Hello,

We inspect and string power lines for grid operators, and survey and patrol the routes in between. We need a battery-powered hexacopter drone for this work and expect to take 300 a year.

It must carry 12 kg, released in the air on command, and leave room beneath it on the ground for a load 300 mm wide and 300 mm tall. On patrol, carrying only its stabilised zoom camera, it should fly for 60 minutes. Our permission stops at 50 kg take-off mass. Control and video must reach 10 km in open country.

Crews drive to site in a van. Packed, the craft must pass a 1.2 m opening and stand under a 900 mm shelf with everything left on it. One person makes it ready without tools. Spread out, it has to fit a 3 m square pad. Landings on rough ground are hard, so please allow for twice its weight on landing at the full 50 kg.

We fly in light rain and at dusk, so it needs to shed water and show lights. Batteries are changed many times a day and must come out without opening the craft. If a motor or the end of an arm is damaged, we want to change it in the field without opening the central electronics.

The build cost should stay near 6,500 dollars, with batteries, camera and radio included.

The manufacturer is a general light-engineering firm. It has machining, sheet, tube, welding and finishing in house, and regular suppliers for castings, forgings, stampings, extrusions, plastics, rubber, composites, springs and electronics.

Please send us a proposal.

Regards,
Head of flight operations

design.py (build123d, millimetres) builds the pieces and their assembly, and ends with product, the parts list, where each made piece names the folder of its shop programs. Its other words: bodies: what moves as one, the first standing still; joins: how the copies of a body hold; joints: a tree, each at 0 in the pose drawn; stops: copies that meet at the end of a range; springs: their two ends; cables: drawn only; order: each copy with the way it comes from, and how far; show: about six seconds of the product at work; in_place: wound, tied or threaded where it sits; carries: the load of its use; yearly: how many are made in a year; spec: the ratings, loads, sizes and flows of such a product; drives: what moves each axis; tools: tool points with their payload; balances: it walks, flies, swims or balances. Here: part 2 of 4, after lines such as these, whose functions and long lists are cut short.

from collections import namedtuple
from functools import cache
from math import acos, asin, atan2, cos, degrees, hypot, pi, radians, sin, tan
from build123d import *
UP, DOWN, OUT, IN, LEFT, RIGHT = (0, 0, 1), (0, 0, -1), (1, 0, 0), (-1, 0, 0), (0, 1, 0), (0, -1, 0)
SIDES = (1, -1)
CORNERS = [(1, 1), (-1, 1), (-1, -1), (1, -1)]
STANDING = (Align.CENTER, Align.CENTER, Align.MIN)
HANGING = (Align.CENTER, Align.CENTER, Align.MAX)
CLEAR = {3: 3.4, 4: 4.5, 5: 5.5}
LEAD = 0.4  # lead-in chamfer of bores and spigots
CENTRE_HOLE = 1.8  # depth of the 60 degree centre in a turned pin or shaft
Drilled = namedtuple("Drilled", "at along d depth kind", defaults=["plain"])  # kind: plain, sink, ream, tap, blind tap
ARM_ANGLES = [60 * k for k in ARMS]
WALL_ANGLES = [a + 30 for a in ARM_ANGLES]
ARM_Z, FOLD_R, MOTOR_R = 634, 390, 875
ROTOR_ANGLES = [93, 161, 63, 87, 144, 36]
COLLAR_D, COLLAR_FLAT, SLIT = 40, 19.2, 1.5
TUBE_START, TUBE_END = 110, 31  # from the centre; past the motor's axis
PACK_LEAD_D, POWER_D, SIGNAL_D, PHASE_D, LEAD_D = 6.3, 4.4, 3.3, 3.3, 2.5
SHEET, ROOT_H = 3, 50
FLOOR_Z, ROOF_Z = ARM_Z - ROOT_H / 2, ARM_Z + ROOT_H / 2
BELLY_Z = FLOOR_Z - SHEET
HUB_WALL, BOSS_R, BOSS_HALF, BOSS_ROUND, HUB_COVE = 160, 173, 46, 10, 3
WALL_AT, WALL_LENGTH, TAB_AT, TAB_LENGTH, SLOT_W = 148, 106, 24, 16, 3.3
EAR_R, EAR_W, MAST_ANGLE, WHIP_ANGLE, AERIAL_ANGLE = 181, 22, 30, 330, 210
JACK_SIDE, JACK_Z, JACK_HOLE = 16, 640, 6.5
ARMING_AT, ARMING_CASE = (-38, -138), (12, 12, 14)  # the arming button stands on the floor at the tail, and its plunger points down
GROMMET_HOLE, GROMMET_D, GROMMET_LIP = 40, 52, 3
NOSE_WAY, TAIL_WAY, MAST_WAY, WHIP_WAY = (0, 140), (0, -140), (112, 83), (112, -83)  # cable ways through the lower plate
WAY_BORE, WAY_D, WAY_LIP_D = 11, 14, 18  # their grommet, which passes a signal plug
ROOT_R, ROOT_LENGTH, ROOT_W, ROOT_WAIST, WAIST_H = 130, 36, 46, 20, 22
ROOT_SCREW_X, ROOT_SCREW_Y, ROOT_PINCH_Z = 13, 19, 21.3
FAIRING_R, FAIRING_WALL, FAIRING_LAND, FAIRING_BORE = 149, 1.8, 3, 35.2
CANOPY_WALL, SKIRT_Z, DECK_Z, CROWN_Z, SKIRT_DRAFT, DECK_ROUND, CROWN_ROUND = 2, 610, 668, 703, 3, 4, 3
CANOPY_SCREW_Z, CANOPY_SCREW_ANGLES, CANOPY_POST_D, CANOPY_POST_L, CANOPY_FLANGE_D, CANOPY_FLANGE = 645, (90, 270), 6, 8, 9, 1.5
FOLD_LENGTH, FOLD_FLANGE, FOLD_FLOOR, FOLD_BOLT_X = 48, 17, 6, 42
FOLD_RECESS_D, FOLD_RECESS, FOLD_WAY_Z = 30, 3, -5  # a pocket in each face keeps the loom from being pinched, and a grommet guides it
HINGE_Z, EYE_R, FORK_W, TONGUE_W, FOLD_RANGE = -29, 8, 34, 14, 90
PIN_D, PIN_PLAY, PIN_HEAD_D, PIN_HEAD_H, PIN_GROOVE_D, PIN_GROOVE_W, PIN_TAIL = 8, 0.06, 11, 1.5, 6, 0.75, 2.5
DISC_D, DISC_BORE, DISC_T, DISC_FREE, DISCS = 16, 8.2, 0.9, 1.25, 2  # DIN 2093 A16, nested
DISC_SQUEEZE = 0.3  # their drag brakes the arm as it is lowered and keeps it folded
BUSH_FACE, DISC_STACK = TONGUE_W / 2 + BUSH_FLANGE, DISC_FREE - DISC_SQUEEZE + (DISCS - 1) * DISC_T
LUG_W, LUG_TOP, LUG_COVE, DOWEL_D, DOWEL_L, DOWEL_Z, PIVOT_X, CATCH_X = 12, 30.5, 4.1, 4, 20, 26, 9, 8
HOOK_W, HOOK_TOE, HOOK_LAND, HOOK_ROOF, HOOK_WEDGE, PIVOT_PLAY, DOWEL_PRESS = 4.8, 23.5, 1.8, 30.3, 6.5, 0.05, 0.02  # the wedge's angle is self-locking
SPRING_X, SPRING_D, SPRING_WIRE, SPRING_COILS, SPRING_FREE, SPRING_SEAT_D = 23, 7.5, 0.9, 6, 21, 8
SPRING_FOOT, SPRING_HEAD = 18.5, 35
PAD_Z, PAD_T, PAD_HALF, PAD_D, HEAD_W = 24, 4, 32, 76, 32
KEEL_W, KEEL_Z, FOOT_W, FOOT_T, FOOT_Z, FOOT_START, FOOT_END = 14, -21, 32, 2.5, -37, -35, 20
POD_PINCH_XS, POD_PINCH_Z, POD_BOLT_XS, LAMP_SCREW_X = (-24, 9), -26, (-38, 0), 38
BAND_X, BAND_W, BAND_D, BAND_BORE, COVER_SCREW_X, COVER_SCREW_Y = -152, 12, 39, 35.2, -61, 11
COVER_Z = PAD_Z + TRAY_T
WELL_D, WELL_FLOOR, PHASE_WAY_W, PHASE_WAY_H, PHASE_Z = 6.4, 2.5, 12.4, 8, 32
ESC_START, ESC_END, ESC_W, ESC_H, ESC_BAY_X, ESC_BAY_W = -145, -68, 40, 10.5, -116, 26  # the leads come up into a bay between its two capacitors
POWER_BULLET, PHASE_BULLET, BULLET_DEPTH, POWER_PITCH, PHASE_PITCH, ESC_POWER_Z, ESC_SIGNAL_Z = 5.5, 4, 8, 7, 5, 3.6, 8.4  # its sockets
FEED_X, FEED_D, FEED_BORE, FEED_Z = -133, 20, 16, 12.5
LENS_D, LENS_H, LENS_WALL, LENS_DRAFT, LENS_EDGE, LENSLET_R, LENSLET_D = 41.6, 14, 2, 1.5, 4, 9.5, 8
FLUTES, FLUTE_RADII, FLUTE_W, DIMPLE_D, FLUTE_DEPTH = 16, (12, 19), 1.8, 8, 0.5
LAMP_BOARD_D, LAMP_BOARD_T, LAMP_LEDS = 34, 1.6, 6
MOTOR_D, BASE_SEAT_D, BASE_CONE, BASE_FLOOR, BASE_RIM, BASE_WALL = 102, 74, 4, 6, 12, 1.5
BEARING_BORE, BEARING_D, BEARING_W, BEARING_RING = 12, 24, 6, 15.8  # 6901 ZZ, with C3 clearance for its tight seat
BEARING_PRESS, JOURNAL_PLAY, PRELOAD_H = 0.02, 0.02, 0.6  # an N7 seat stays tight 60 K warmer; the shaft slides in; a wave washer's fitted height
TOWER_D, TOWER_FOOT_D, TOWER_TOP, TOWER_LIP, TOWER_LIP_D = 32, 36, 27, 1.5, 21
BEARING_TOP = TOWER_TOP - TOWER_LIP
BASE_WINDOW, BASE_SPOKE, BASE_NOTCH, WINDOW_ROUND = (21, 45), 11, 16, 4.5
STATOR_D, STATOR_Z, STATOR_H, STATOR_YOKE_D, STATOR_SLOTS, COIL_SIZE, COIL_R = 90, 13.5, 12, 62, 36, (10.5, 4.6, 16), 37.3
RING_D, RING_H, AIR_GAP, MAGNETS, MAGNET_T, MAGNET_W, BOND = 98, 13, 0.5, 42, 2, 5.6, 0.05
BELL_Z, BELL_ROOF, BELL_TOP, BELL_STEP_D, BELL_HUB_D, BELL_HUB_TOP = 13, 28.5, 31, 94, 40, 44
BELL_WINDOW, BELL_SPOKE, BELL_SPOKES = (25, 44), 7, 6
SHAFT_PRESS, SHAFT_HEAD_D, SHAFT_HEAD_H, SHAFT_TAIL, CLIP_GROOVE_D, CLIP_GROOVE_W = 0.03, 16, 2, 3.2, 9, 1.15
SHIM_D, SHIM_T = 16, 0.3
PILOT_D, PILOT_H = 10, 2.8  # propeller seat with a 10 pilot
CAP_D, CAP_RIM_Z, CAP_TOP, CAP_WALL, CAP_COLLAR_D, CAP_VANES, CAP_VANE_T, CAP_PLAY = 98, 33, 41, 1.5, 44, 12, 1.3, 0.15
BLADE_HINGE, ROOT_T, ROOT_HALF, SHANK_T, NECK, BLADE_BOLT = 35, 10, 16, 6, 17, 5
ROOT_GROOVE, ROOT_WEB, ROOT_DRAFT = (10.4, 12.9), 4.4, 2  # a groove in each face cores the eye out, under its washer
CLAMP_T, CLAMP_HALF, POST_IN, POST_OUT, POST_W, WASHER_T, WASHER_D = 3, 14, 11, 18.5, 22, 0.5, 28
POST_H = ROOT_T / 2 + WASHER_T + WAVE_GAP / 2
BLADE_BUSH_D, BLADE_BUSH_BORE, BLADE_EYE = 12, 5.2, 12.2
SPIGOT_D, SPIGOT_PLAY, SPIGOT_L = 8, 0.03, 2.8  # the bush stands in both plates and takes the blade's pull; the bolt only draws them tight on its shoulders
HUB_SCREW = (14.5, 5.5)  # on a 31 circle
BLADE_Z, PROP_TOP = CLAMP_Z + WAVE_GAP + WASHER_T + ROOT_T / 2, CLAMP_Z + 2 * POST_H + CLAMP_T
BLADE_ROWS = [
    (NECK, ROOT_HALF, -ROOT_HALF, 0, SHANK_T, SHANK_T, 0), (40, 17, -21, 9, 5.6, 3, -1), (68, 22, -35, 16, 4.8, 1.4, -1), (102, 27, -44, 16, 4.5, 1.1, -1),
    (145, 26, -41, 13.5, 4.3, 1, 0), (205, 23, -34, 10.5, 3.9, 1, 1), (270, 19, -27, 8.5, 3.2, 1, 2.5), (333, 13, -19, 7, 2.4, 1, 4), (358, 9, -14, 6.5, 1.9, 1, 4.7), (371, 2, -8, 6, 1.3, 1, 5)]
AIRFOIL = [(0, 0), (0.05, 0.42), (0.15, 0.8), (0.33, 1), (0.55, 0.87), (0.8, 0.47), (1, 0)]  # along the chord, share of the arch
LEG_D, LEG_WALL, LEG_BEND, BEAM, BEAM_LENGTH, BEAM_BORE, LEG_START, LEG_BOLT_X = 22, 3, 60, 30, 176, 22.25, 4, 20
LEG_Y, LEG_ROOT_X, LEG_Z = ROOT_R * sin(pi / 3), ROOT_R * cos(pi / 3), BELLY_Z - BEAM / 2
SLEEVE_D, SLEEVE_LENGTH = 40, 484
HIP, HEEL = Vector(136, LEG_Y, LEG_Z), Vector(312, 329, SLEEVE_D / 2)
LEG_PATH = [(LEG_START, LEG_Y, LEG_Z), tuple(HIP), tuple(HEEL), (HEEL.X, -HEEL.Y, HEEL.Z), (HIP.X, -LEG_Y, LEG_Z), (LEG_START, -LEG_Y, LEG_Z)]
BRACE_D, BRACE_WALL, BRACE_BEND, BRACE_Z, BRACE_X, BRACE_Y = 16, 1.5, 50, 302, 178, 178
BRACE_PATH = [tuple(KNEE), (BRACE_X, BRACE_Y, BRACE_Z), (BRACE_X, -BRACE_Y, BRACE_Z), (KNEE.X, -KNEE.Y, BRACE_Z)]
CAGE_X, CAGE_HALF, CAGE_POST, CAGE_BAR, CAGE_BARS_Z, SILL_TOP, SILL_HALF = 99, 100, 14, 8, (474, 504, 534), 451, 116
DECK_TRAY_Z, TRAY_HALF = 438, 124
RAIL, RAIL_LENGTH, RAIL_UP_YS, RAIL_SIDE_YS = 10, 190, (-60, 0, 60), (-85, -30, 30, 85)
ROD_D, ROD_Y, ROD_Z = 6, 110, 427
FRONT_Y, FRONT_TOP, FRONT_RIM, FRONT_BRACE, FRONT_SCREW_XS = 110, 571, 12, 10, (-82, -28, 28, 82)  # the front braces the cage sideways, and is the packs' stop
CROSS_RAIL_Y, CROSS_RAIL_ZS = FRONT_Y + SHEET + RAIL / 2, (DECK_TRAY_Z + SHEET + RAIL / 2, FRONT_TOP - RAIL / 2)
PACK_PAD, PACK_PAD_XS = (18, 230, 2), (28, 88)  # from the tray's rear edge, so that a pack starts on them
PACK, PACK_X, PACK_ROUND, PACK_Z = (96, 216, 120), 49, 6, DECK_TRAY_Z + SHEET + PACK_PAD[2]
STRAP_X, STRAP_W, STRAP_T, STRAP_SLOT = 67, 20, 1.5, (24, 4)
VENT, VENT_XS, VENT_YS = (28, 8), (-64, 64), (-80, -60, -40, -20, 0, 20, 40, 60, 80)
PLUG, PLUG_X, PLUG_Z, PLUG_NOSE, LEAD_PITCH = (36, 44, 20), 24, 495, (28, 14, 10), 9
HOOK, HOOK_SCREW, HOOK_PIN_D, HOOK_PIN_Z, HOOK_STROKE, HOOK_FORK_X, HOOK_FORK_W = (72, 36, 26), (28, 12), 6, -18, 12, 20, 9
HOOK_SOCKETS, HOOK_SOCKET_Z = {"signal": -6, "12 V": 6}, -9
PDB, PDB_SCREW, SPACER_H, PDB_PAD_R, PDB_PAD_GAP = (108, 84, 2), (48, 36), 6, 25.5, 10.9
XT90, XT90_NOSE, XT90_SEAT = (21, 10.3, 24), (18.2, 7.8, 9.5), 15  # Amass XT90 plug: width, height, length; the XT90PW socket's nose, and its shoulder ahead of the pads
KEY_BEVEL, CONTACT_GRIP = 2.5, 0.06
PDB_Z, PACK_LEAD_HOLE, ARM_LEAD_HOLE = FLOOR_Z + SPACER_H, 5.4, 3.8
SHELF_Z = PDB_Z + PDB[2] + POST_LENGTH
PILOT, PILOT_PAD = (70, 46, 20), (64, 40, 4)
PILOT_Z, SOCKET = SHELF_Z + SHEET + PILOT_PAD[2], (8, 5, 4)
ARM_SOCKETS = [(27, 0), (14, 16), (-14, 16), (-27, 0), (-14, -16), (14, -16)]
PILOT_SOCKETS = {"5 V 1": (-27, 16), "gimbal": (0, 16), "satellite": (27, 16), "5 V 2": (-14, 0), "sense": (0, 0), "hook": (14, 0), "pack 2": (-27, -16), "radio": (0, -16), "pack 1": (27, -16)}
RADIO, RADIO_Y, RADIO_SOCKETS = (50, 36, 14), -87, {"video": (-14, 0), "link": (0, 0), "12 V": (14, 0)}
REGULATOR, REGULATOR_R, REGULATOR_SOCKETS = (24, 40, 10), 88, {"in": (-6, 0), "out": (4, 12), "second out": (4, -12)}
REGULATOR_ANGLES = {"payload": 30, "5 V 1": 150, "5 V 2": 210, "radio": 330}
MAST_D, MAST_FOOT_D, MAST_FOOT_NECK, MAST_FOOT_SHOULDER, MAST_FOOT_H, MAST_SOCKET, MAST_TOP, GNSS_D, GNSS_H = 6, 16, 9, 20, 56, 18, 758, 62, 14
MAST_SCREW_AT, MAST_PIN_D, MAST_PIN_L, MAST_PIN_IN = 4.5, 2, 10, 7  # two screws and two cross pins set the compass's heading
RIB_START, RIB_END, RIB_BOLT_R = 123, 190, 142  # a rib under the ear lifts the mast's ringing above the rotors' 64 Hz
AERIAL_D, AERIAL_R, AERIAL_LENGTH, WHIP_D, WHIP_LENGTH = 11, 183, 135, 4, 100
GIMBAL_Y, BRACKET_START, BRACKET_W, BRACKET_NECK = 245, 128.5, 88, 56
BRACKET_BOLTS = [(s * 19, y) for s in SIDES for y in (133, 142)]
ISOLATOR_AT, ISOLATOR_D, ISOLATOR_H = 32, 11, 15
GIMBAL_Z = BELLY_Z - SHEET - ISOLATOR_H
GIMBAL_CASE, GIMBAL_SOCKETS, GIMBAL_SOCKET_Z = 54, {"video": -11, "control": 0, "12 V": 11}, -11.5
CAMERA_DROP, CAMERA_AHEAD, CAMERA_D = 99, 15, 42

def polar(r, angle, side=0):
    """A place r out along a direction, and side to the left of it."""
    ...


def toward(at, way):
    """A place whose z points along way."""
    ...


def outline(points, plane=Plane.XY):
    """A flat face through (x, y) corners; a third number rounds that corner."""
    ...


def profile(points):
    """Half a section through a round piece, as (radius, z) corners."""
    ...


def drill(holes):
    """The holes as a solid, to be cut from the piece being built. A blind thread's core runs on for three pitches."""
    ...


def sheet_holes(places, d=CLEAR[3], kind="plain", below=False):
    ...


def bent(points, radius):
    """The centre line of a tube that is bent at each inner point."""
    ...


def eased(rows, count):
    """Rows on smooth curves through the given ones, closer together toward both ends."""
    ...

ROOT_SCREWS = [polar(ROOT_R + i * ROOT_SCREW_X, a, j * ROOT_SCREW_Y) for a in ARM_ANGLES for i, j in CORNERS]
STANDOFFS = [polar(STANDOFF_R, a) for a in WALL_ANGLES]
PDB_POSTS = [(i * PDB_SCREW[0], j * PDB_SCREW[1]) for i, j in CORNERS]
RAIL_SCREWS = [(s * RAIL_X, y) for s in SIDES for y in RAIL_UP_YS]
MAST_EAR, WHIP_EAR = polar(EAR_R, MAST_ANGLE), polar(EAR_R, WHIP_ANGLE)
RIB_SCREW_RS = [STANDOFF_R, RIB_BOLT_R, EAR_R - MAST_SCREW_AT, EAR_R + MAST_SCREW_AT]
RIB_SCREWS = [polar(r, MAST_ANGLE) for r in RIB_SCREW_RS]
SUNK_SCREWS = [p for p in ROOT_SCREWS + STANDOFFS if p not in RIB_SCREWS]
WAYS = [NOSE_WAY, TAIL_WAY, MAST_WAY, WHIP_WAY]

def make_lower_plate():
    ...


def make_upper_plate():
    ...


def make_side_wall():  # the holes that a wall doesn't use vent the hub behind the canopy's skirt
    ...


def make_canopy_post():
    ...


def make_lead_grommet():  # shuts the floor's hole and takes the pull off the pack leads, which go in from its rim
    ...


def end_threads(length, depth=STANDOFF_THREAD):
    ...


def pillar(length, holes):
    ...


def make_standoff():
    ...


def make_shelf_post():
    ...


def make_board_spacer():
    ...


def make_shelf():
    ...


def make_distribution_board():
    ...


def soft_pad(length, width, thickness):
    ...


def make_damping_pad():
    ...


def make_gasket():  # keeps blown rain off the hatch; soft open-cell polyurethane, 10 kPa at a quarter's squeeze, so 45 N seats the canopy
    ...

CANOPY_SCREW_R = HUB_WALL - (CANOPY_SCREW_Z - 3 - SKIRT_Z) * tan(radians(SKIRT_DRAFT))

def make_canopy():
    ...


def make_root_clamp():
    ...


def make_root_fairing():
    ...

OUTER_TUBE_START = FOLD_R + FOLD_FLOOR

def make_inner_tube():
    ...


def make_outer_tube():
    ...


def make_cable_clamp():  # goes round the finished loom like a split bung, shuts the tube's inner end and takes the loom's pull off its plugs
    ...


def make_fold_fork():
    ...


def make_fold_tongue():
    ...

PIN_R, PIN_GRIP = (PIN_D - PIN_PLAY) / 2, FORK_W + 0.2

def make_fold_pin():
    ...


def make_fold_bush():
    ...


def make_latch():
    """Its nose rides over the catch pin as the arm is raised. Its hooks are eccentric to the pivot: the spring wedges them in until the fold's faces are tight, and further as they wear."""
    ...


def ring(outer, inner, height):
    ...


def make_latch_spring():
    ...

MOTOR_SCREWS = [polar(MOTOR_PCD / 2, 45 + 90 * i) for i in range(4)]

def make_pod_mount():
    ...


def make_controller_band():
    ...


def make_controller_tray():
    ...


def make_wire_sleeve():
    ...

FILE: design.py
def lens_body(wall=0):
    """The lens as a solid; with wall, the room inside, less a lenslet over each diode."""
    top = LENS_H - wall
    with BuildPart() as body:
        revolve(profile([(0, 0), (LENS_D / 2 - wall, 0), (LENS_D / 2 - wall - top * tan(radians(LENS_DRAFT)), top, LENS_EDGE - wall), (0, top)]))
        if wall:
            with Locations((0, 0, top)), PolarLocations(LENSLET_R, LAMP_LEDS):
                Cone(LENSLET_D / 4, LENSLET_D / 2, 0.6, align=HANGING, mode=Mode.SUBTRACT)
        else:
            with BuildSketch(Plane.XY.offset(top)):  # flutes and a dimple spread the light
                Circle(DIMPLE_D / 2)
                with PolarLocations(sum(FLUTE_RADII) / 2, FLUTES):
                    SlotOverall(FLUTE_RADII[1] - FLUTE_RADII[0], FLUTE_W)
            extrude(amount=-FLUTE_DEPTH, taper=45, mode=Mode.SUBTRACT)
    return body.part


def make_lens():
    with BuildPart() as lens:
        add(lens_body())
        add(lens_body(LENS_WALL), mode=Mode.SUBTRACT)
    return lens.part


# ---------------------------------------------------------------- Motors and propellers

def windows(radii, spoke, count, first):
    """The openings between count spokes, the first spoke at that angle."""
    with BuildSketch() as sketch:
        Circle(radii[1])
        Circle(radii[0], mode=Mode.SUBTRACT)
        with PolarLocations(radii[1] / 2, count, first):
            Rectangle(radii[1] + 2, spoke, mode=Mode.SUBTRACT)
        fillet([v for v in sketch.vertices() if abs(v.Y) > 1e-6], WINDOW_ROUND)
    return sketch.sketch


BASE_HOLES = [Drilled((*p, BASE_FLOOR), DOWN, 4, BASE_FLOOR, "tap") for p in MOTOR_SCREWS]


def make_motor_base():
    rim, seat, tower = MOTOR_D / 2, (BEARING_D - BEARING_PRESS) / 2, TOWER_D / 2
    with BuildPart() as base:
        revolve(profile([(seat, LEAD), (seat + LEAD, 0), (BASE_SEAT_D / 2, 0), (rim, BASE_CONE), (rim, BASE_RIM), (rim - BASE_WALL, BASE_RIM), (rim - BASE_WALL, BASE_FLOOR),
                         (TOWER_FOOT_D / 2, BASE_FLOOR), (TOWER_FOOT_D / 2, STATOR_Z), (tower, STATOR_Z), (tower, TOWER_TOP - LEAD), (tower - LEAD, TOWER_TOP),
                         (TOWER_LIP_D / 2, TOWER_TOP), (TOWER_LIP_D / 2, BEARING_TOP), (seat, BEARING_TOP)]))
        extrude(windows(BASE_WINDOW, BASE_SPOKE, 4, 45), amount=BASE_FLOOR, mode=Mode.SUBTRACT)
        with Locations((-rim, 0, BASE_FLOOR)):  # way for the phase wires
            Box(6, BASE_NOTCH, BASE_RIM, align=STANDING, mode=Mode.SUBTRACT)
        add(drill(BASE_HOLES), mode=Mode.SUBTRACT)
    return base.part


SLEEVE_H, SPACER_LENGTH = BEARING_TOP - 2 * BEARING_W, BELL_ROOF - BEARING_TOP - PRELOAD_H
SLEEVE_OUTER, SPACER_OUTER, SPACER_BORE = BEARING_D - 0.1, BEARING_RING - 0.3, BEARING_BORE + 0.1


def make_bearing_sleeve():
    return ring(SLEEVE_OUTER, TOWER_LIP_D, SLEEVE_H)


def make_rotor_spacer():
    return ring(SPACER_OUTER, SPACER_BORE, SPACER_LENGTH)


BELL_HOLES = [Drilled((i * HUB_SCREW[0], j * HUB_SCREW[1], BELL_HUB_TOP), DOWN, 3, 9, "blind tap") for i, j in CORNERS]
SHAFT_SHOULDER = BELL_HUB_TOP - SHAFT_HEAD_H


def make_motor_bell():
    rim, seat, bore, hub = MOTOR_D / 2, (RING_D + BOND) / 2, BEARING_BORE / 2, BELL_HUB_D / 2
    with BuildPart() as bell:
        revolve(profile([(seat, BELL_Z + LEAD), (seat + LEAD, BELL_Z), (rim, BELL_Z), (rim, BELL_TOP - 1), (rim - 1, BELL_TOP), (hub, BELL_TOP), (hub, BELL_HUB_TOP - LEAD), (hub - LEAD, BELL_HUB_TOP),
                         (SHAFT_HEAD_D / 2 + 0.5, BELL_HUB_TOP), (SHAFT_HEAD_D / 2 + 0.5, SHAFT_SHOULDER), (bore + LEAD, SHAFT_SHOULDER), (bore, SHAFT_SHOULDER - LEAD), (bore, BELL_ROOF),
                         (BELL_STEP_D / 2, BELL_ROOF), (BELL_STEP_D / 2, BELL_Z + RING_H), (seat, BELL_Z + RING_H)]))
        extrude(windows(BELL_WINDOW, BELL_SPOKE, BELL_SPOKES, 0), amount=BELL_TOP, mode=Mode.SUBTRACT)
        add(drill(BELL_HOLES), mode=Mode.SUBTRACT)
    return bell.part


def make_motor_shaft():
    journal, seat, pilot, top = (BEARING_BORE - JOURNAL_PLAY) / 2, (BEARING_BORE + SHAFT_PRESS) / 2, (PILOT_D - 0.05) / 2, BELL_HUB_TOP + PILOT_H
    with BuildPart() as shaft:
        revolve(profile([(0, CENTRE_HOLE - SHAFT_TAIL), (CENTRE_HOLE * tan(pi / 6), -SHAFT_TAIL), (journal - LEAD, -SHAFT_TAIL), (journal, LEAD - SHAFT_TAIL), (journal, BELL_ROOF), (seat, BELL_ROOF + 1),
                         (seat, SHAFT_SHOULDER), (SHAFT_HEAD_D / 2, SHAFT_SHOULDER), (SHAFT_HEAD_D / 2, BELL_HUB_TOP - 0.2), (pilot, BELL_HUB_TOP - 0.2), (pilot, top - LEAD), (pilot - LEAD, top), (0, top)]))
        with BuildSketch(Plane.XY.offset(-SHIM_T)):  # groove for DIN 6799 9
            Circle(BEARING_BORE)
            Circle(CLIP_GROOVE_D / 2, mode=Mode.SUBTRACT)
        extrude(amount=-CLIP_GROOVE_W, mode=Mode.SUBTRACT)
    return shaft.part


CAP_BORE, CAP_COLLAR_TOP = BELL_HUB_D + CAP_PLAY, BELL_HUB_TOP - 0.3  # the blade clamp seats on the hub, never on the cap


def make_motor_cap():
    """A conical rain cap whose vanes pump air out through the bell's windows."""
    rim, collar, bore, under = CAP_D / 2, CAP_COLLAR_D / 2, CAP_BORE / 2, CAP_TOP - CAP_WALL
    with BuildPart() as cap:
        with BuildSketch(Plane.XY.offset(CAP_TOP)):
            with PolarLocations((collar + rim - 3) / 2, CAP_VANES):
                Rectangle(rim - 3 - collar - 1, CAP_VANE_T)
        extrude(amount=BELL_TOP - CAP_TOP, taper=1)
        revolve(profile([(collar, under), (rim - 0.5, CAP_RIM_Z), (rim, CAP_TOP), (collar, CAP_TOP)]), mode=Mode.SUBTRACT)
        revolve(profile([(bore + 0.1, under), (collar, under), (rim - 0.5, CAP_RIM_Z), (rim, CAP_RIM_Z), (rim, CAP_RIM_Z + CAP_WALL), (collar, CAP_TOP), (collar - 0.1, CAP_COLLAR_TOP), (bore, CAP_COLLAR_TOP)]))
    return cap.part


CLAMP_HOLES = [*[Drilled((i * HUB_SCREW[0], j * HUB_SCREW[1], CLAMP_T + POST_H), DOWN, 3.2, CLAMP_T + POST_H) for i, j in CORNERS],
               *[Drilled((s * BLADE_HINGE, 0, CLAMP_T), DOWN, SPIGOT_D, CLAMP_T, "ream") for s in SIDES], Drilled((0, 0, CLAMP_T), DOWN, PILOT_D, CLAMP_T, "ream")]


def make_blade_clamp():
    with BuildPart() as clamp:
        with BuildSketch():
            SlotCenterToCenter(2 * BLADE_HINGE, 2 * CLAMP_HALF)
        extrude(amount=CLAMP_T)
        with GridLocations(POST_IN + POST_OUT, 0, 2, 1):  # the posts space the plates, and stop the folded blades
            Box(POST_OUT - POST_IN, POST_W, CLAMP_T + POST_H, align=STANDING)
        add(drill(CLAMP_HOLES), mode=Mode.SUBTRACT)
    return clamp.part


def make_blade_washer():
    return ring(WASHER_D, BLADE_EYE, WASHER_T)


def make_blade_bush():
    bore, spigot, end = BLADE_BUSH_BORE / 2, (SPIGOT_D - SPIGOT_PLAY) / 2, POST_H + SPIGOT_L
    half = [(BLADE_BUSH_D / 2, POST_H), (spigot, POST_H), (spigot, end - LEAD), (spigot - LEAD, end), (bore, end)]
    with BuildPart() as bush:
        revolve(profile(half + [(r, -z) for r, z in reversed(half)]))
    return bush.part


BLADE_SECTIONS = eased(BLADE_ROWS, 23)


def blade_section(x, lead, trail, pitch, thick, edge, rise):
    """A flat-bottomed airfoil, sheared to its pitch angle."""
    at = lambda y, z: (y, rise + y * tan(radians(pitch)) + z)
    with BuildSketch(Plane.YZ.offset(x)) as section:
        with BuildLine():
            Spline([at(lead + (trail - lead) * u, edge / 2 + (thick - edge) * arch) for u, arch in AIRFOIL])
            Polyline(at(trail, edge / 2), at(trail, -edge / 2), at(lead, -edge / 2), at(lead, edge / 2))
        make_face()
    return section.sketch


def make_anticlockwise_blade():
    """Blades are weighed and paired within 0.2 g, and each propeller is balanced on its clamp."""
    inner, outer, rim, lean = *ROOT_GROOVE, ROOT_HALF - 0.3, tan(radians(ROOT_DRAFT)) * (ROOT_T - ROOT_WEB) / 2
    with BuildPart() as blade:
        loft([blade_section(*row) for row in BLADE_SECTIONS])
        with BuildSketch():
            Circle(ROOT_HALF)
            Rectangle(NECK, 2 * ROOT_HALF, align=(Align.MIN, Align.CENTER))
        extrude(amount=SHANK_T / 2, both=True)
        for face, shank, web in ((s * ROOT_T / 2, s * SHANK_T / 2, s * ROOT_WEB / 2) for s in SIDES):
            revolve(profile([(0, shank), (rim, shank), (rim - lean, face), (0, face)]))
            revolve(profile([(inner, face), (outer, face), (outer - lean, web), (inner + lean, web)]), mode=Mode.SUBTRACT)
        Cylinder(BLADE_EYE / 2, ROOT_T, mode=Mode.SUBTRACT)
    return blade.part


def make_clockwise_blade():
    with BuildPart() as blade:
        add(make_anticlockwise_blade())
        mirror(about=Plane.XZ, mode=Mode.REPLACE)
    return blade.part


# ---------------------------------------------------------------- Landing gear and cage

def bent_tube(points, radius, d, wall):
    path = bent(points, radius)
    with BuildPart() as tube:
        with BuildSketch(Plane(origin=points[0], z_dir=Vector(points[1]) - Vector(points[0]))):
            Circle(d / 2)
            Circle(d / 2 - wall, mode=Mode.SUBTRACT)
        sweep(path=path)
    return tube.part


FRAME_HOLES = [Drilled((x, s * LEG_Y, LEG_Z + LEG_D / 2), DOWN, CLEAR[4], LEG_D) for s in SIDES for x in (LEG_BOLT_X, LEG_ROOT_X)]
LEG_WAYS = [Vector(HEEL.X - HIP.X, s * (HEEL.Y - HIP.Y), HEEL.Z - HIP.Z).normalized() for s in SIDES]


def make_skid_frame():
    with BuildPart() as frame:
        add(bent_tube(LEG_PATH, LEG_BEND, LEG_D, LEG_WALL))
        add(drill(FRAME_HOLES), mode=Mode.SUBTRACT)
    return frame.part


def make_leg_brace():
    with BuildPart() as brace:
        add(bent_tube(BRACE_PATH, BRACE_BEND, BRACE_D, BRACE_WALL))
        with Locations(*[toward(end, way) for end, way in zip(BRACE_PATH[::3], LEG_WAYS)]):  # coped to the legs
            Cylinder(LEG_D / 2, 4 * BRACE_D, mode=Mode.SUBTRACT)
    return brace.part


def make_skid_sleeve():
    return ring(SLEEVE_D, LEG_D, SLEEVE_LENGTH)


BEAM_HOLES = [Drilled((s * x, 0, -BEAM / 2), UP, CLEAR[4], BEAM) for s in SIDES for x in (LEG_BOLT_X, LEG_ROOT_X)]


def make_leg_beam():  # slit, so that the bolts through the legs also take up their play
    with BuildPart() as beam:
        with BuildSketch(Plane.YZ):
            RectangleRounded(BEAM, BEAM, 2)
            Circle(BEAM_BORE / 2, mode=Mode.SUBTRACT)
            Rectangle(BEAM, SLIT, align=(Align.MAX, Align.CENTER), mode=Mode.SUBTRACT)
        extrude(amount=BEAM_LENGTH / 2, both=True)
        add(drill(BEAM_HOLES), mode=Mode.SUBTRACT)
    return beam.part


RAIL_ZS = (DECK_TRAY_Z - RAIL / 2, BELLY_Z - RAIL / 2)
CAGE_SCREWS = [*[(y, z) for z in RAIL_ZS for y in RAIL_SIDE_YS], *[(s * ROD_Y, ROD_Z) for s in SIDES], *[(CROSS_RAIL_Y, z) for z in CROSS_RAIL_ZS]]
CAGE_SIDE_HOLES = sheet_holes([(y, z - DECK_TRAY_Z) for y, z in CAGE_SCREWS])


def make_cage_side():
    """x runs forward, y up from the tray; two lugs at its front take the cross rails."""
    top, sill, ear = BELLY_Z - DECK_TRAY_Z, SILL_TOP - DECK_TRAY_Z, ROD_Z - ROD_D - DECK_TRAY_Z
    lug = FRONT_TOP + SHEET - DECK_TRAY_Z
    foot = [(CAGE_HALF - 2, -RAIL, 4), (CAGE_HALF + 4, ear, 3)]
    rear = [*foot, (SILL_HALF, ear, 4), (SILL_HALF, 4, 4), (CAGE_HALF, sill, 6), (CAGE_HALF, top, 2)]
    front = [*foot, (TRAY_HALF, ear, 6), (TRAY_HALF, sill + 2, 4), (CAGE_HALF, sill + 2 * RAIL, 6), (CAGE_HALF, lug - 4 * RAIL, 6), (TRAY_HALF, lug - CAGE_POST, 4), (TRAY_HALF, lug, 4), (CAGE_HALF, lug, 3.1), (CAGE_HALF, top, 2)]
    levels = [sill, *[z - DECK_TRAY_Z + s * CAGE_BAR / 2 for z in CAGE_BARS_Z for s in (-1, 1)], top - CAGE_POST]
    with BuildPart() as side:
        with BuildSketch():
            add(outline(front + [(-x, y, r) for x, y, r in reversed(rear)]))
            for low, high in zip(levels[::2], levels[1::2]):
                with Locations((0, (low + high) / 2)):
                    RectangleRounded(2 * (CAGE_HALF - CAGE_POST), high - low, 4, mode=Mode.SUBTRACT)
        extrude(amount=SHEET)
        add(drill(CAGE_SIDE_HOLES), mode=Mode.SUBTRACT)
    return side.part


RAIL_HOLES = [*[Drilled((0, y, RAIL / 2), DOWN, 3, RAIL, "tap") for y in RAIL_UP_YS], *[Drilled((RAIL / 2, y, 0), IN, 3, RAIL, "tap") for y in RAIL_SIDE_YS]]


def make_cage_rail():
    with BuildPart() as rail:
        Box(RAIL, RAIL_LENGTH, RAIL)
        add(drill(RAIL_HOLES), mode=Mode.SUBTRACT)
    return rail.part


FRONT_Z = sum(CROSS_RAIL_ZS) / 2
FRONT_SCREWS = [(x, z) for z in CROSS_RAIL_ZS for x in FRONT_SCREW_XS]
CAGE_FRONT_HOLES = sheet_holes([(x, z - FRONT_Z) for x, z in FRONT_SCREWS], kind="sink")
CROSS_RAIL_HOLES = [*[Drilled((x, RAIL / 2, 0), RIGHT, 3, RAIL, "tap") for x in FRONT_SCREW_XS], *[Drilled((s * CAGE_X, 0, 0), (-s, 0, 0), 3, 9, "blind tap") for s in SIDES]]


def make_cage_front():
    """A frame with two diagonals."""
    width, height = 2 * CAGE_X, 2 * (FRONT_TOP - FRONT_Z)
    with BuildPart() as front:
        with BuildSketch():
            Rectangle(width, height)
            with BuildSketch(mode=Mode.SUBTRACT) as openings:
                Rectangle(width - 2 * FRONT_RIM, height - 2 * FRONT_RIM)
                for side in SIDES:
                    Rectangle(2 * width, FRONT_BRACE, rotation=side * degrees(atan2(height - 2 * FRONT_RIM, width - 2 * FRONT_RIM)), mode=Mode.SUBTRACT)
                fillet(openings.vertices(), 4)
        extrude(amount=SHEET)
        add(drill(CAGE_FRONT_HOLES), mode=Mode.SUBTRACT)
    return front.part


def make_cross_rail():
    with BuildPart() as rail:
        Box(2 * CAGE_X, RAIL, RAIL)
        add(drill(CROSS_RAIL_HOLES), mode=Mode.SUBTRACT)
    return rail.part


def make_cross_rod():
    return pillar(2 * CAGE_X, end_threads(2 * CAGE_X))


HOOK_SCREWS = [(i * HOOK_SCREW[0], j * HOOK_SCREW[1]) for i, j in CORNERS]
TRAY_HOOK_SCREWS = [(x - HOOK_FORK_X, y) for x, y in HOOK_SCREWS]  # the load hangs midway between the braces
BATTERY_TRAY_HOLES = sheet_holes(RAIL_SCREWS + TRAY_HOOK_SCREWS, kind="sink")


def make_battery_tray():
    with BuildPart() as tray:
        with BuildSketch():
            RectangleRounded(2 * CAGE_X, 2 * TRAY_HALF, 8)
            with GridLocations(2 * STRAP_X, PACK[1] + STRAP_T, 2, 2):
                SlotOverall(*STRAP_SLOT, mode=Mode.SUBTRACT)
            with Locations(*[(x, y) for x in VENT_XS for y in VENT_YS]):
                SlotOverall(*VENT, mode=Mode.SUBTRACT)
        extrude(amount=SHEET)
        add(drill(BATTERY_TRAY_HOLES), mode=Mode.SUBTRACT)
    return tray.part


def make_battery_pad():  # keeps a pack from slipping, and off the screw heads
    return soft_pad(*PACK_PAD)


ISOLATORS = [(i * ISOLATOR_AT, GIMBAL_Y + j * ISOLATOR_AT) for i, j in CORNERS]
BRACKET_HOLES = sheet_holes(BRACKET_BOLTS + ISOLATORS)

def make_gimbal_bracket():
    half = [(BRACKET_NECK / 2, BRACKET_START, 3), (BRACKET_NECK / 2, HUB_WALL, 20), (BRACKET_W / 2, GIMBAL_Y - BRACKET_W / 2, 10), (BRACKET_W / 2, GIMBAL_Y + ISOLATOR_AT + 8, 8)]
    with BuildPart() as bracket:
        with BuildSketch():
            add(outline(half + [(-x, y, r) for x, y, r in reversed(half)]))
            with Locations((0, GIMBAL_Y)):
                Circle(ISOLATOR_AT - 8, mode=Mode.SUBTRACT)
            with Locations(NOSE_WAY):
                Circle(WAY_LIP_D / 2 + 0.1, mode=Mode.SUBTRACT)  # the grommet's lip lines it
        extrude(amount=SHEET)
        add(drill(BRACKET_HOLES), mode=Mode.SUBTRACT)
    return bracket.part


def pin_hole(z, across, d=MAST_PIN_D):
    return Drilled((0, across / 2, z), RIGHT, d, across, "ream")


MAST_Z = FLOOR_Z + MAST_FOOT_H - MAST_SOCKET
MAST_PIN_ZS = (MAST_Z + MAST_SOCKET - MAST_PIN_IN, MAST_TOP - MAST_PIN_IN)
MAST_FOOT_HOLES = [*[Drilled((*polar(s * MAST_SCREW_AT, MAST_ANGLE), 0), UP, 3, 9, "blind tap") for s in SIDES], pin_hole(MAST_PIN_ZS[0] - FLOOR_Z, MAST_FOOT_D)]
MAST_FOOT_SOCKET = Drilled((0, 0, MAST_FOOT_H), DOWN, MAST_D + 0.1, MAST_SOCKET)
MAST_HOLES = [pin_hole(z - MAST_Z, MAST_D, MAST_PIN_D - DOWEL_PRESS) for z in MAST_PIN_ZS]
RIB_HOLES = [Drilled((r - RIB_START, 0, 0), DOWN, CLEAR[3], RAIL) for r in RIB_SCREW_RS]


def make_mast_foot():
    with BuildPart() as foot:
        revolve(profile([(0, 0), (MAST_FOOT_D / 2, 0), (MAST_FOOT_D / 2, MAST_FOOT_SHOULDER), (MAST_FOOT_NECK / 2, MAST_FOOT_H), (0, MAST_FOOT_H)]))
        add(drill([*MAST_FOOT_HOLES, MAST_FOOT_SOCKET]), mode=Mode.SUBTRACT)
    return foot.part


def make_mast():
    with BuildPart() as mast:
        Cylinder(MAST_D / 2, MAST_TOP - MAST_Z, align=STANDING)
        add(drill(MAST_HOLES), mode=Mode.SUBTRACT)
    return mast.part


def make_mast_rib():
    with BuildPart() as rib:
        Box(RIB_END - RIB_START, RAIL, RAIL, align=(Align.MIN, Align.CENTER, Align.MAX))
        add(drill(RIB_HOLES), mode=Mode.SUBTRACT)
    return rib.part


# ---------------------------------------------------------------- Bought parts

def screw(standard, d, length):
    """ISO 4762, 7380 or 10642, with its hexagon socket."""
    if standard == 4762:
        rim, top = {3: 2.75, 4: 3.5, 5: 4.25}[d], d
        head, key = [(d / 2, 0), (rim, 0), (rim, 0.9 * d), (rim - 0.1 * d, top)], {3: 2.5, 4: 3, 5: 4}[d]
    elif standard == 7380:
        rim, top = 0.95 * d, 0.55 * d
        head, key = [(d / 2, 0), (rim, 0), (rim, 0.08 * d), (0.75 * d, 0.36 * d), (0.45 * d, top)], {3: 2, 4: 2.5, 5: 3}[d]
    else:
        top, head, key = 0, [(d / 2, -0.62 * d), (1.12 * d, 0)], 2
    with BuildPart() as part:
        revolve(profile([(0, -length), (0.38 * d, -length), (d / 2, 0.12 * d - length), *head, (0, top)]))
        with BuildSketch(Plane.XY.offset(top)):
            RegularPolygon(key / 2, 6, major_radius=False)
        extrude(amount=-0.4 * d, mode=Mode.SUBTRACT)
    return part.part


def nut(d, flats, hexagon, height):
    with BuildPart() as part:
        with BuildSketch():
            RegularPolygon(flats / 2, 6, major_radius=False)
        extrude(amount=hexagon)
        Cylinder(0.46 * flats, height, align=STANDING)
        Cylinder(d / 2, height, align=STANDING, mode=Mode.SUBTRACT)
    return part.part


def e_clip(groove, outside, thick):
    with BuildPart() as clip:
        with BuildSketch():
            Circle(outside / 2)
            Circle(groove / 2, mode=Mode.SUBTRACT)
            Rectangle(outside, 0.84 * groove, align=(Align.MIN, Align.CENTER), mode=Mode.SUBTRACT)
        extrude(amount=thick)
    return clip.part


def dowel_pin(d, length):
    with BuildPart() as dowel:
        Cylinder(d / 2, length, align=STANDING)
        chamfer(dowel.edges().filter_by(GeomType.CIRCLE), d / 10)
    return dowel.part


def make_disc_spring():  # as it sits, pressed nearly flat
    cone = DISC_FREE - DISC_SQUEEZE - DISC_T
    with BuildPart() as spring:
        revolve(profile([(DISC_BORE / 2, 0), (DISC_D / 2, cone), (DISC_D / 2, cone + DISC_T), (DISC_BORE / 2, DISC_T)]))
    return spring.part


def make_stator():
    with BuildPart() as stator:
        with BuildSketch():
            Circle(STATOR_D / 2)
            with PolarLocations((STATOR_YOKE_D + STATOR_D) / 4 + 1, STATOR_SLOTS, 180 / STATOR_SLOTS):
                Rectangle((STATOR_D - STATOR_YOKE_D) / 2 + 2, 2, mode=Mode.SUBTRACT)
            Circle((TOWER_D + BOND) / 2, mode=Mode.SUBTRACT)
            with PolarLocations((TOWER_FOOT_D + STATOR_YOKE_D) / 4 - 0.5, 8):
                Circle(4, mode=Mode.SUBTRACT)
        extrude(amount=STATOR_H)
        with Locations((0, 0, STATOR_H / 2)), PolarLocations(COIL_R, STATOR_SLOTS):
            Box(*COIL_SIZE)
        with Locations((-COIL_R, 0, PHASE_Z - PAD_Z - STATOR_Z - 1.7)):  # where the phase wires join the winding
            Box(8, PHASE_WAY_W, 5.5, align=STANDING)
    return stator.part


def make_magnet_ring():
    face = STATOR_D / 2 + AIR_GAP
    with BuildPart() as magnets:
        with BuildSketch():
            Circle(RING_D / 2)
            Circle(face + MAGNET_T, mode=Mode.SUBTRACT)
            with PolarLocations(face + MAGNET_T / 2 + 0.1, MAGNETS):
                Rectangle(MAGNET_T + 0.2, MAGNET_W)
        extrude(amount=RING_H)
    return magnets.part


def make_speed_controller():
    with BuildPart() as controller:
        with BuildSketch():
            with Locations(((ESC_START + ESC_END) / 2, 0)):
                RectangleRounded(ESC_END - ESC_START, ESC_W, 3)
            with Locations((ESC_BAY_X, 0)):
                Rectangle(ESC_BAY_X - ESC_START, ESC_BAY_W, align=(Align.MAX, Align.CENTER), mode=Mode.SUBTRACT)
        extrude(amount=ESC_H)
        chamfer(controller.edges().group_by(Axis.Z)[-1], 0.6)
        add(drill([*[Drilled((ESC_BAY_X, s * POWER_PITCH / 2, ESC_POWER_Z), OUT, POWER_BULLET, BULLET_DEPTH) for s in SIDES],
                   *[Drilled((ESC_END, i * PHASE_PITCH, PHASE_Z - COVER_Z), IN, PHASE_BULLET, BULLET_DEPTH) for i in (-1, 0, 1)]]), mode=Mode.SUBTRACT)
        with Locations((ESC_BAY_X, 0, ESC_H)):  # the signal's socket
            Box(2 * SOCKET[2], SOCKET[0], 2 * (ESC_H - ESC_SIGNAL_Z), align=HANGING, mode=Mode.SUBTRACT)
        with Locations((FEED_X, -ESC_BAY_W / 2, ESC_H / 2)):  # the lamp's socket
            Box(SOCKET[1], 2 * SOCKET[2], SOCKET[1], mode=Mode.SUBTRACT)
    return controller.part


def unit_box(size, sockets=()):
    """A cased module standing on z = 0, with sockets at (x, y) in its top."""
    with BuildPart() as box:
        Box(*size, align=STANDING)
        fillet(box.edges().filter_by(Axis.Z), 3)
        chamfer(box.edges().group_by(Axis.Z)[-1], 1)
        for x, y in sockets:
            with Locations((x, y, size[2])):
                Box(*SOCKET, align=HANGING, mode=Mode.SUBTRACT)
    return box.part


def keyed(size, grow=0):
    """A plug's width, height and length along z, bevelled on its minus side so that it fits one way only."""
    x, y, bevel = (size[0] + grow) / 2, size[1] / 2, KEY_BEVEL
    with BuildPart() as part:
        extrude(outline([(x, -y), (x, y), (bevel - x, y), (-x, y - bevel), (-x, bevel - y), (bevel - x, -y)]), amount=size[2], dir=UP)
    return part.part


XT90_FACE = Plane((0, 0, 0), RIGHT, OUT)  # an XT90PW-M that lies on the board and points outward has its bevelled minus side on the left


def make_arm_socket():
    with BuildPart() as socket:
        Box(XT90_SEAT + 2, *XT90[:2], align=(Align.MAX, Align.CENTER, Align.CENTER))
        with Locations(XT90_FACE):
            add(keyed(XT90_NOSE))
    return socket.part


def make_arm_plug():
    with BuildPart() as plug:
        with Locations(XT90_FACE):
            add(keyed(XT90))
            add(keyed(XT90_NOSE, -CONTACT_GRIP), mode=Mode.SUBTRACT)
    return plug.part


def make_grommet():
    bore, neck, lip = WAY_BORE / 2, WAY_D / 2, WAY_LIP_D / 2
    with BuildPart() as part:
        revolve(profile([(bore, -GROMMET_LIP), (lip, -GROMMET_LIP), (lip, 0), (neck, 0), (neck, SHEET), (neck + 0.8, SHEET), (neck - 0.5, SHEET + GROMMET_LIP), (bore, SHEET + GROMMET_LIP)]))
    return part.part


def make_pack():
    with BuildPart() as pack:
        Box(*PACK, align=STANDING)
        fillet(pack.edges(), PACK_ROUND)
        with Locations(*[Plane((s * (PACK_X - PLUG_X), -PACK[1] / 2, PLUG_Z - PACK_Z), OUT, LEFT) for s in SIDES]):  # power sockets
            add(keyed(PLUG_NOSE), mode=Mode.SUBTRACT)
    return pack.part


def make_power_plug():
    with BuildPart() as plug:
        Box(*PLUG, align=(Align.CENTER, Align.MAX, Align.CENTER))
        fillet(plug.edges().filter_by(Axis.Y), 6)
        with Locations(Plane((0, 0, 0), OUT, LEFT)):
            add(keyed(PLUG_NOSE, CONTACT_GRIP))
        add(drill([Drilled((s * LEAD_PITCH / 2, -PLUG[1], 0), LEFT, PACK_LEAD_D + 0.2, PLUG[1] + PLUG_NOSE[2]) for s in SIDES]), mode=Mode.SUBTRACT)  # each lead ends in its contact
    return plug.part


def make_strap():
    low = DECK_TRAY_Z - PACK_Z
    with BuildPart() as strap:
        for grow, mode in ((STRAP_T, Mode.ADD), (0, Mode.SUBTRACT)):
            y, top = PACK[1] / 2 + grow, PACK[2] + grow
            extrude(outline([(-y, low - grow, 1 + grow), (y, low - grow, 1 + grow), (y, top, PACK_ROUND + grow), (-y, top, PACK_ROUND + grow)], Plane.YZ), amount=STRAP_W / 2, both=True, mode=mode)
        with Locations((0, -PACK[1] / 2 - STRAP_T, 0.68 * PACK[2])):  # cam buckle
            Box(STRAP_W + 8, 12, 36, align=(Align.CENTER, Align.MAX, Align.CENTER))
    return strap.part


HOOK_PIN_START, HOOK_PIN_END = -12, HOOK_FORK_X + HOOK_FORK_W / 2 + 2.5
HOOK_HOLES = [Drilled((*p, 0), DOWN, 3, 9, "tap") for p in HOOK_SCREWS]


def make_drop_hook():
    with BuildPart() as hook:
        Box(*HOOK, align=HANGING)
        fillet(hook.edges().filter_by(Axis.Z), 3)
        with Locations((HOOK_FORK_X, 0, HOOK_PIN_Z + 10)):
            Box(HOOK_FORK_W, HOOK[1], HOOK[2], align=HANGING, mode=Mode.SUBTRACT)
        with Locations(*[(x, HOOK[1] / 2, HOOK_SOCKET_Z) for x in HOOK_SOCKETS.values()]):
            Box(SOCKET[0], 2 * SOCKET[2], SOCKET[1], mode=Mode.SUBTRACT)
        add(drill([*HOOK_HOLES, Drilled((HOOK_PIN_START - HOOK_STROKE, 0, HOOK_PIN_Z), OUT, HOOK_PIN_D + 0.1, HOOK_PIN_END - HOOK_PIN_START + HOOK_STROKE)]), mode=Mode.SUBTRACT)
    return hook.part


def rod(d, length):
    with BuildPart() as part:
        Cylinder(d / 2, length, align=STANDING)
    return part.part


def make_satellite_antenna():
    """z = 0 on the end of the mast."""
    rim, socket = GNSS_D / 2, (MAST_D + 0.1) / 2
    with BuildPart() as antenna:
        revolve(profile([(0, 0), (socket, 0), (socket, -11), (5, -11), (5, -3), (rim - 7, -3), (rim, 3, 2), (rim, GNSS_H - 4, 3), (rim - 9, GNSS_H - 3), (0, GNSS_H - 3)]))
        add(drill([pin_hole(-MAST_PIN_IN, MAST_PIN_L)]), mode=Mode.SUBTRACT)
    return antenna.part


AERIAL_REACH = AERIAL_R - WALL_AT - SHEET


def make_radio_antenna():
    """An SMA bulkhead jack along x, from the wall's outer face, with an elbow whip."""
    with BuildPart() as antenna:
        with Locations(Rot(0, 90, 0)):
            Cylinder(3, 8, align=HANGING)
            Cylinder(AERIAL_D / 2 - 0.7, AERIAL_REACH, align=STANDING)
        with Locations((AERIAL_REACH, 0, 0)):
            revolve(outline([(0, AERIAL_D / 2 + 1), (AERIAL_D / 2, AERIAL_D / 2 + 1, 4), (AERIAL_D / 2, -AERIAL_LENGTH, 3), (0, -AERIAL_LENGTH)], Plane.XZ.shift_origin((AERIAL_REACH, 0, 0))), Axis((AERIAL_REACH, 0, 0), UP))
    return antenna.part


WHIP_HOLES = [Drilled((0, 0, 0), DOWN, 4, 9, "tap")]


def make_whip_antennas():
    with BuildPart() as whips:
        Box(16, 22, 18, align=HANGING)
        fillet(whips.edges().filter_by(Axis.Z), 4)
        with Locations((0, 0, -18)), GridLocations(0, 11, 1, 2):
            Cylinder(WHIP_D / 2, WHIP_LENGTH, align=HANGING)
        add(drill(WHIP_HOLES), mode=Mode.SUBTRACT)
    return whips.part


def make_arming_button():
    """z = 0 on the hub's floor; its threaded bush and plunger reach down through the plate."""
    with BuildPart() as button:
        Box(*ARMING_CASE, align=STANDING)
        Cylinder(3, 8, align=HANGING)
        Cylinder(2, 12, align=HANGING)
    return button.part


ISOLATOR_HOLES = [Drilled((0, 0, ISOLATOR_H), DOWN, 3, 6, "tap")]


def make_isolator():
    rim = ISOLATOR_D / 2
    with BuildPart() as isolator:
        revolve(profile([(0, -4), (1.5, -4), (1.5, 0), (rim, 0), (rim, 3), (rim - 1.5, ISOLATOR_H / 2, 5), (rim, ISOLATOR_H - 3), (rim, ISOLATOR_H), (0, ISOLATOR_H)]))
        add(drill(ISOLATOR_HOLES), mode=Mode.SUBTRACT)
    return isolator.part


GIMBAL_HOLES = [Drilled((x, y - GIMBAL_Y, 0), DOWN, 3, 5, "tap") for x, y in ISOLATORS]
PAN_GAP, ROLL_GAP = -36, -21  # where each motor's case meets its rotor: below the base, behind the pan axis


def make_gimbal_base():
    with BuildPart() as base:
        with BuildSketch():
            RectangleRounded(2 * ISOLATOR_AT + 14, 2 * ISOLATOR_AT + 14, 7)
        extrude(amount=-5)
        with BuildSketch():
            RectangleRounded(GIMBAL_CASE, GIMBAL_CASE, 10)
        extrude(amount=-18)
        with Locations(*[(x, -GIMBAL_CASE / 2, GIMBAL_SOCKET_Z) for x in GIMBAL_SOCKETS.values()]):
            Box(SOCKET[0], 2 * SOCKET[2], SOCKET[1], mode=Mode.SUBTRACT)
        Cylinder(18, -PAN_GAP, align=HANGING)
        with Locations((0, 0, PAN_GAP)):
            Cylinder(5, 8, align=STANDING, mode=Mode.SUBTRACT)
        add(drill(GIMBAL_HOLES), mode=Mode.SUBTRACT)
    return base.part


def make_gimbal_yoke():
    with BuildPart() as yoke:
        extrude(outline([(0, PAN_GAP - 0.1), (-40, PAN_GAP - 0.1, 16), (-40, -CAMERA_DROP), (-32, -CAMERA_DROP), (-32, PAN_GAP - 9, 8), (0, PAN_GAP - 9)], Plane.YZ), amount=11, both=True)
        with Locations((0, 0, PAN_GAP - 0.1)):
            Cylinder(18, 10, align=HANGING)
            Cylinder(4.97, 8, align=STANDING)
        with Locations(toward((0, ROLL_GAP, -CAMERA_DROP), RIGHT)):
            Cylinder(16, 40 + ROLL_GAP, align=STANDING)
            Cylinder(4, 8, align=STANDING, mode=Mode.SUBTRACT)
    return yoke.part


CRADLE_GAP = CAMERA_D / 2 + 5


def make_gimbal_cradle():
    back, outer = ROLL_GAP + 0.1, CRADLE_GAP + 14
    with BuildPart() as cradle:
        plan = [(outer, CAMERA_AHEAD), (outer, back, 14), (-outer, back, 14), (-outer, CAMERA_AHEAD), (7 - outer, CAMERA_AHEAD), (7 - outer, back + 7, 7), (outer - 7, back + 7, 7), (outer - 7, CAMERA_AHEAD)]
        extrude(outline(plan), amount=8, both=True)
        with Locations(toward((0, back, 0), RIGHT)):
            Cylinder(3.97, 8, align=STANDING)
            Cylinder(14, 6, align=HANGING)
        with Locations(*[toward((s * CRADLE_GAP, CAMERA_AHEAD, 0), (s, 0, 0)) for s in SIDES]):
            Cylinder(14, 16, align=STANDING)
            Cylinder(4, 8, align=STANDING, mode=Mode.SUBTRACT)
    return cradle.part


def make_camera():
    r = CAMERA_D / 2
    with BuildPart() as camera:
        revolve(outline([(0, -r), (r, -r, 15), (r, 15), (r - 4, 19), (r - 4, 24), (r - 7, 24), (r - 8, 22), (0, 22)]), Axis.Y)
        with Locations(Rot(0, 90, 0)):
            Cylinder(13, 2 * CRADLE_GAP - 0.2)
            Cylinder(3.97, 2 * CRADLE_GAP + 15.8)
    return camera.part


# ---------------------------------------------------------------- Places

ARM = [Rot(0, 0, a) * Pos(0, 0, ARM_Z) for a in ARM_ANGLES]
ROOT = [arm * Pos(ROOT_R, 0, 0) for arm in ARM]
OUTLET = [Rot(0, 0, a) * Pos(PDB_PAD_R + XT90_SEAT, 0, PDB_Z + PDB[2] + XT90[1] / 2) for a in ARM_ANGLES]
FOLD = [arm * Pos(FOLD_R, 0, 0) for arm in ARM]
POD = [arm * Pos(MOTOR_R, 0, 0) for arm in ARM]
MOTOR = [pod * Pos(0, 0, PAD_Z) for pod in POD]
ROTOR = [motor * Rot(0, 0, turn - a) for motor, turn, a in zip(MOTOR, ROTOR_ANGLES, ARM_ANGLES)]
HINGE = [Rot(0, 0, a) * Pos(BLADE_HINGE, 0, 0) for a in (0, 180)]
BLADE = [hinge * Pos(0, 0, BLADE_Z) for hinge in HINGE]
WALL = [Rot(0, 0, a) * Plane.YZ.offset(WALL_AT).location * Pos(0, ARM_Z, 0) for a in WALL_ANGLES]
HALVES = [Rot(0, 0, 0), Rot(0, 0, 180)]
AERIAL = Rot(0, 0, AERIAL_ANGLE) * Pos(WALL_AT + SHEET, JACK_SIDE, JACK_Z)
REGULATORS = {name: Rot(0, 0, a) * Pos(REGULATOR_R, 0, FLOOR_Z) for name, a in REGULATOR_ANGLES.items()}
GIMBAL = Pos(0, GIMBAL_Y, GIMBAL_Z)
ALONG_X = Rot(0, 90, 0)


def each(frames, part, *places):
    """Copies of a part at the same places on every frame."""
    return [frame * place * part for frame in frames for place in places or [Pos()]]


def level(points, z, way=UP):
    return [toward((*p, z), way) for p in points]


def bolted(frames, xs, half=COLLAR_FLAT):
    return [frame * toward((x, half, 0), LEFT) for frame in frames for x in xs], [frame * toward((x, -half, 0), RIGHT) for frame in frames for x in xs]


def spot(frame, *point):
    return [round(v, 3) for v in (frame * Pos(*point)).position]


def way(frame, direction):
    return [round(v, 4) for v in (frame * Pos(*direction)).position - frame.position]


if __name__ == "__main__":
    button, cap_screw = cache(lambda d, length: screw(7380, d, length)), cache(lambda d, length: screw(4762, d, length))
    sunk_screw, nut_m3, nut_m4, nut_m5 = screw(10642, 3, 10), nut(3, 5.5, 2.4, 4), nut(4, 7, 3.2, 5), nut(5, 8, 4.7, 6.2)
    root_bolts, root_nuts = bolted(ROOT, [0], ROOT_WAIST)
    fold_bolts, fold_nuts = bolted(FOLD, [-FOLD_BOLT_X, FOLD_BOLT_X])
    pod_bolts, pod_nuts = bolted(POD, POD_BOLT_XS)
    bearings, dowel = (Pos(0, 0, 0), Pos(0, 0, BEARING_TOP - BEARING_W)), dowel_pin(DOWEL_D, DOWEL_L)
    grommet, regulator = make_grommet(), unit_box(REGULATOR, REGULATOR_SOCKETS.values())
    assembly = Compound(children=[
        Pos(0, 0, BELLY_Z) * make_lower_plate(),  # Lower plate-1
        Pos(0, 0, ROOF_Z) * make_upper_plate(),  # Upper plate-1
        *each(WALL, make_side_wall()),  # Side wall
        *each(level(STANDOFFS, FLOOR_Z), make_standoff()),  # Standoff
        *each(level(SUNK_SCREWS, BELLY_Z, DOWN), sunk_screw),  # Lower plate screw
        *each(level(ROOT_SCREWS + STANDOFFS, ROOF_Z + SHEET), button(3, 10)),  # Upper plate screw
        Pos(0, 0, FLOOR_Z) * make_lead_grommet(),  # Lead grommet-1
        *each(level(WAYS, BELLY_Z), grommet),  # Grommet
        *each(level(PDB_POSTS, FLOOR_Z), make_board_spacer()),  # Board spacer
        Pos(0, 0, PDB_Z) * make_distribution_board(),  # Distribution board-1
        *each(OUTLET, make_arm_socket()),  # Arm socket
        *each(OUTLET, make_arm_plug()),  # Arm plug
        *each(level(PDB_POSTS, PDB_Z + PDB[2]), make_shelf_post()),  # Shelf post
        *each(level(PDB_POSTS, BELLY_Z, DOWN), button(3, 20)),  # Board screw
        Pos(0, 0, SHELF_Z) * make_shelf(),  # Shelf-1
        *each(level(PDB_POSTS, SHELF_Z + SHEET), button(3, 10)),  # Shelf screw
        Pos(0, 0, SHELF_Z + SHEET) * make_damping_pad(),  # Damping pad-1
        Pos(0, 0, PILOT_Z) * unit_box(PILOT, [*ARM_SOCKETS, *PILOT_SOCKETS.values()]),  # Flight controller-1
        Pos(0, RADIO_Y, FLOOR_Z) * unit_box(RADIO, RADIO_SOCKETS.values()),  # Air radio-1
        *each([REGULATORS["5 V 1"], REGULATORS["5 V 2"]], regulator),  # Regulator 5 V
        *each([REGULATORS["payload"], REGULATORS["radio"]], regulator),  # Regulator 12 V
        Pos(0, 0, ROOF_Z + SHEET) * make_gasket(),  # Gasket-1
        Pos(0, 0, SKIRT_Z) * make_canopy(),  # Canopy-1
        *each([toward((*polar(WALL_AT, a), CANOPY_SCREW_Z), (*polar(1, a), 0)) for a in CANOPY_SCREW_ANGLES], make_canopy_post()),  # Canopy post
        *each([toward((*polar(CANOPY_SCREW_R, a), CANOPY_SCREW_Z), (*polar(1, a), 0)) for a in CANOPY_SCREW_ANGLES], button(3, 8)),  # Canopy screw
        Rot(0, 0, MAST_ANGLE) * Pos(RIB_START, 0, BELLY_Z) * make_mast_rib(),  # Mast rib-1
        *each(level(RIB_SCREWS, BELLY_Z - RAIL, DOWN), button(3, 20)),  # Rib screw
        Pos(*polar(RIB_BOLT_R, MAST_ANGLE), FLOOR_Z) * nut_m3,  # Rib nut-1
        Pos(*MAST_EAR, FLOOR_Z) * make_mast_foot(),  # Mast foot-1
        Pos(*MAST_EAR, MAST_Z) * make_mast(),  # Mast-1
        Pos(*MAST_EAR, MAST_TOP) * make_satellite_antenna(),  # Satellite antenna-1
        *each([Pos(*MAST_EAR, z) for z in MAST_PIN_ZS], dowel_pin(MAST_PIN_D, MAST_PIN_L), toward((0, MAST_PIN_L / 2, 0), RIGHT)),  # Mast pin
        Pos(*WHIP_EAR, BELLY_Z) * Rot(0, 0, WHIP_ANGLE) * make_whip_antennas(),  # Whip antennas-1
        Pos(*WHIP_EAR, FLOOR_Z) * button(4, 10),  # Antenna screw-1
        AERIAL * make_radio_antenna(),  # Radio antenna-1
        AERIAL * toward((-SHEET, 0, 0), IN) * nut(6, 10, 3.2, 3.2),  # Jack nut-1
        Pos(*ARMING_AT, FLOOR_Z) * make_arming_button(),  # Arming button-1
        toward((*ARMING_AT, BELLY_Z), DOWN) * nut(6, 10, 3.2, 3.2),  # Arming nut-1

        *each(ROOT, make_root_clamp()),  # Root clamp
        *each(ROOT, cap_screw(3, 55), toward((0, ROOT_W / 2, ROOT_PINCH_Z), LEFT)),  # Root pinch screw
        *each(ROOT, nut_m3, toward((0, -ROOT_W / 2, ROOT_PINCH_Z), RIGHT)),  # Root pinch nut
        *each(root_bolts, cap_screw(3, 50)),  # Root bolt
        *each(root_nuts, nut_m3),  # Root nut
        *each(ARM, make_root_fairing(), Pos(FAIRING_R, 0, 0)),  # Root fairing
        *each(ARM, make_inner_tube(), Pos(TUBE_START, 0, 0)),  # Inner tube
        *each(ARM, make_cable_clamp(), Plane.YZ.offset(TUBE_START).location),  # Cable clamp
        *each(FOLD, make_fold_fork(), Rot(0, 0, 180)),  # Fold fork
        *each(FOLD, make_fold_tongue()),  # Fold tongue
        *each(fold_bolts, cap_screw(3, 45)),  # Fold bolt
        *each(fold_nuts, nut_m3),  # Fold nut
        *each(FOLD, make_fold_bush(), *[toward((0, s * TONGUE_W / 2, HINGE_Z), (0, -s, 0)) for s in SIDES]),  # Fold bush
        *each(FOLD, make_disc_spring(), *[toward((0, BUSH_FACE + i * DISC_T, HINGE_Z), LEFT) for i in range(DISCS)]),  # Disc spring
        *each(FOLD, grommet, *[toward((s * FOLD_RECESS, 0, FOLD_WAY_Z), (s, 0, 0)) for s in (-1, 1)]),  # Fold grommet
        *each(FOLD, make_fold_pin(), toward((0, FORK_W / 2, HINGE_Z), RIGHT)),  # Fold pin
        *each(FOLD, e_clip(PIN_GROOVE_D, 12, 0.7), Plane((0, FORK_W / 2 - PIN_GRIP, HINGE_Z), UP, RIGHT).location),  # Pin clip
        *each(FOLD, make_latch()),  # Latch
        *each(FOLD, dowel, toward((PIVOT_X, DOWEL_L / 2, DOWEL_Z), RIGHT)),  # Latch pivot
        *each(FOLD, dowel, toward((-CATCH_X, DOWEL_L / 2, DOWEL_Z), RIGHT)),  # Catch pin
        *each(FOLD, make_latch_spring(), Pos(SPRING_X, 0, SPRING_FOOT)),  # Latch spring
        *each(ARM, make_outer_tube(), Pos(OUTER_TUBE_START, 0, 0)),  # Outer tube

        *each(POD, make_pod_mount()),  # Pod mount
        *each(POD, cap_screw(4, 14), *[toward((x, KEEL_W / 2, POD_PINCH_Z), LEFT) for x in POD_PINCH_XS]),  # Pod pinch screw
        *each(pod_bolts, cap_screw(3, 45)),  # Pod bolt
        *each(pod_nuts, nut_m3),  # Pod nut
        *each(POD, make_controller_band(), Pos(BAND_X, 0, 0)),  # Controller band
        *each(POD, make_controller_tray()),  # Controller tray
        *each(POD, make_wire_sleeve(), Pos(FEED_X, 0, FEED_Z)),  # Wire sleeve
        *each(POD, make_speed_controller(), Pos(0, 0, COVER_Z)),  # Speed controller
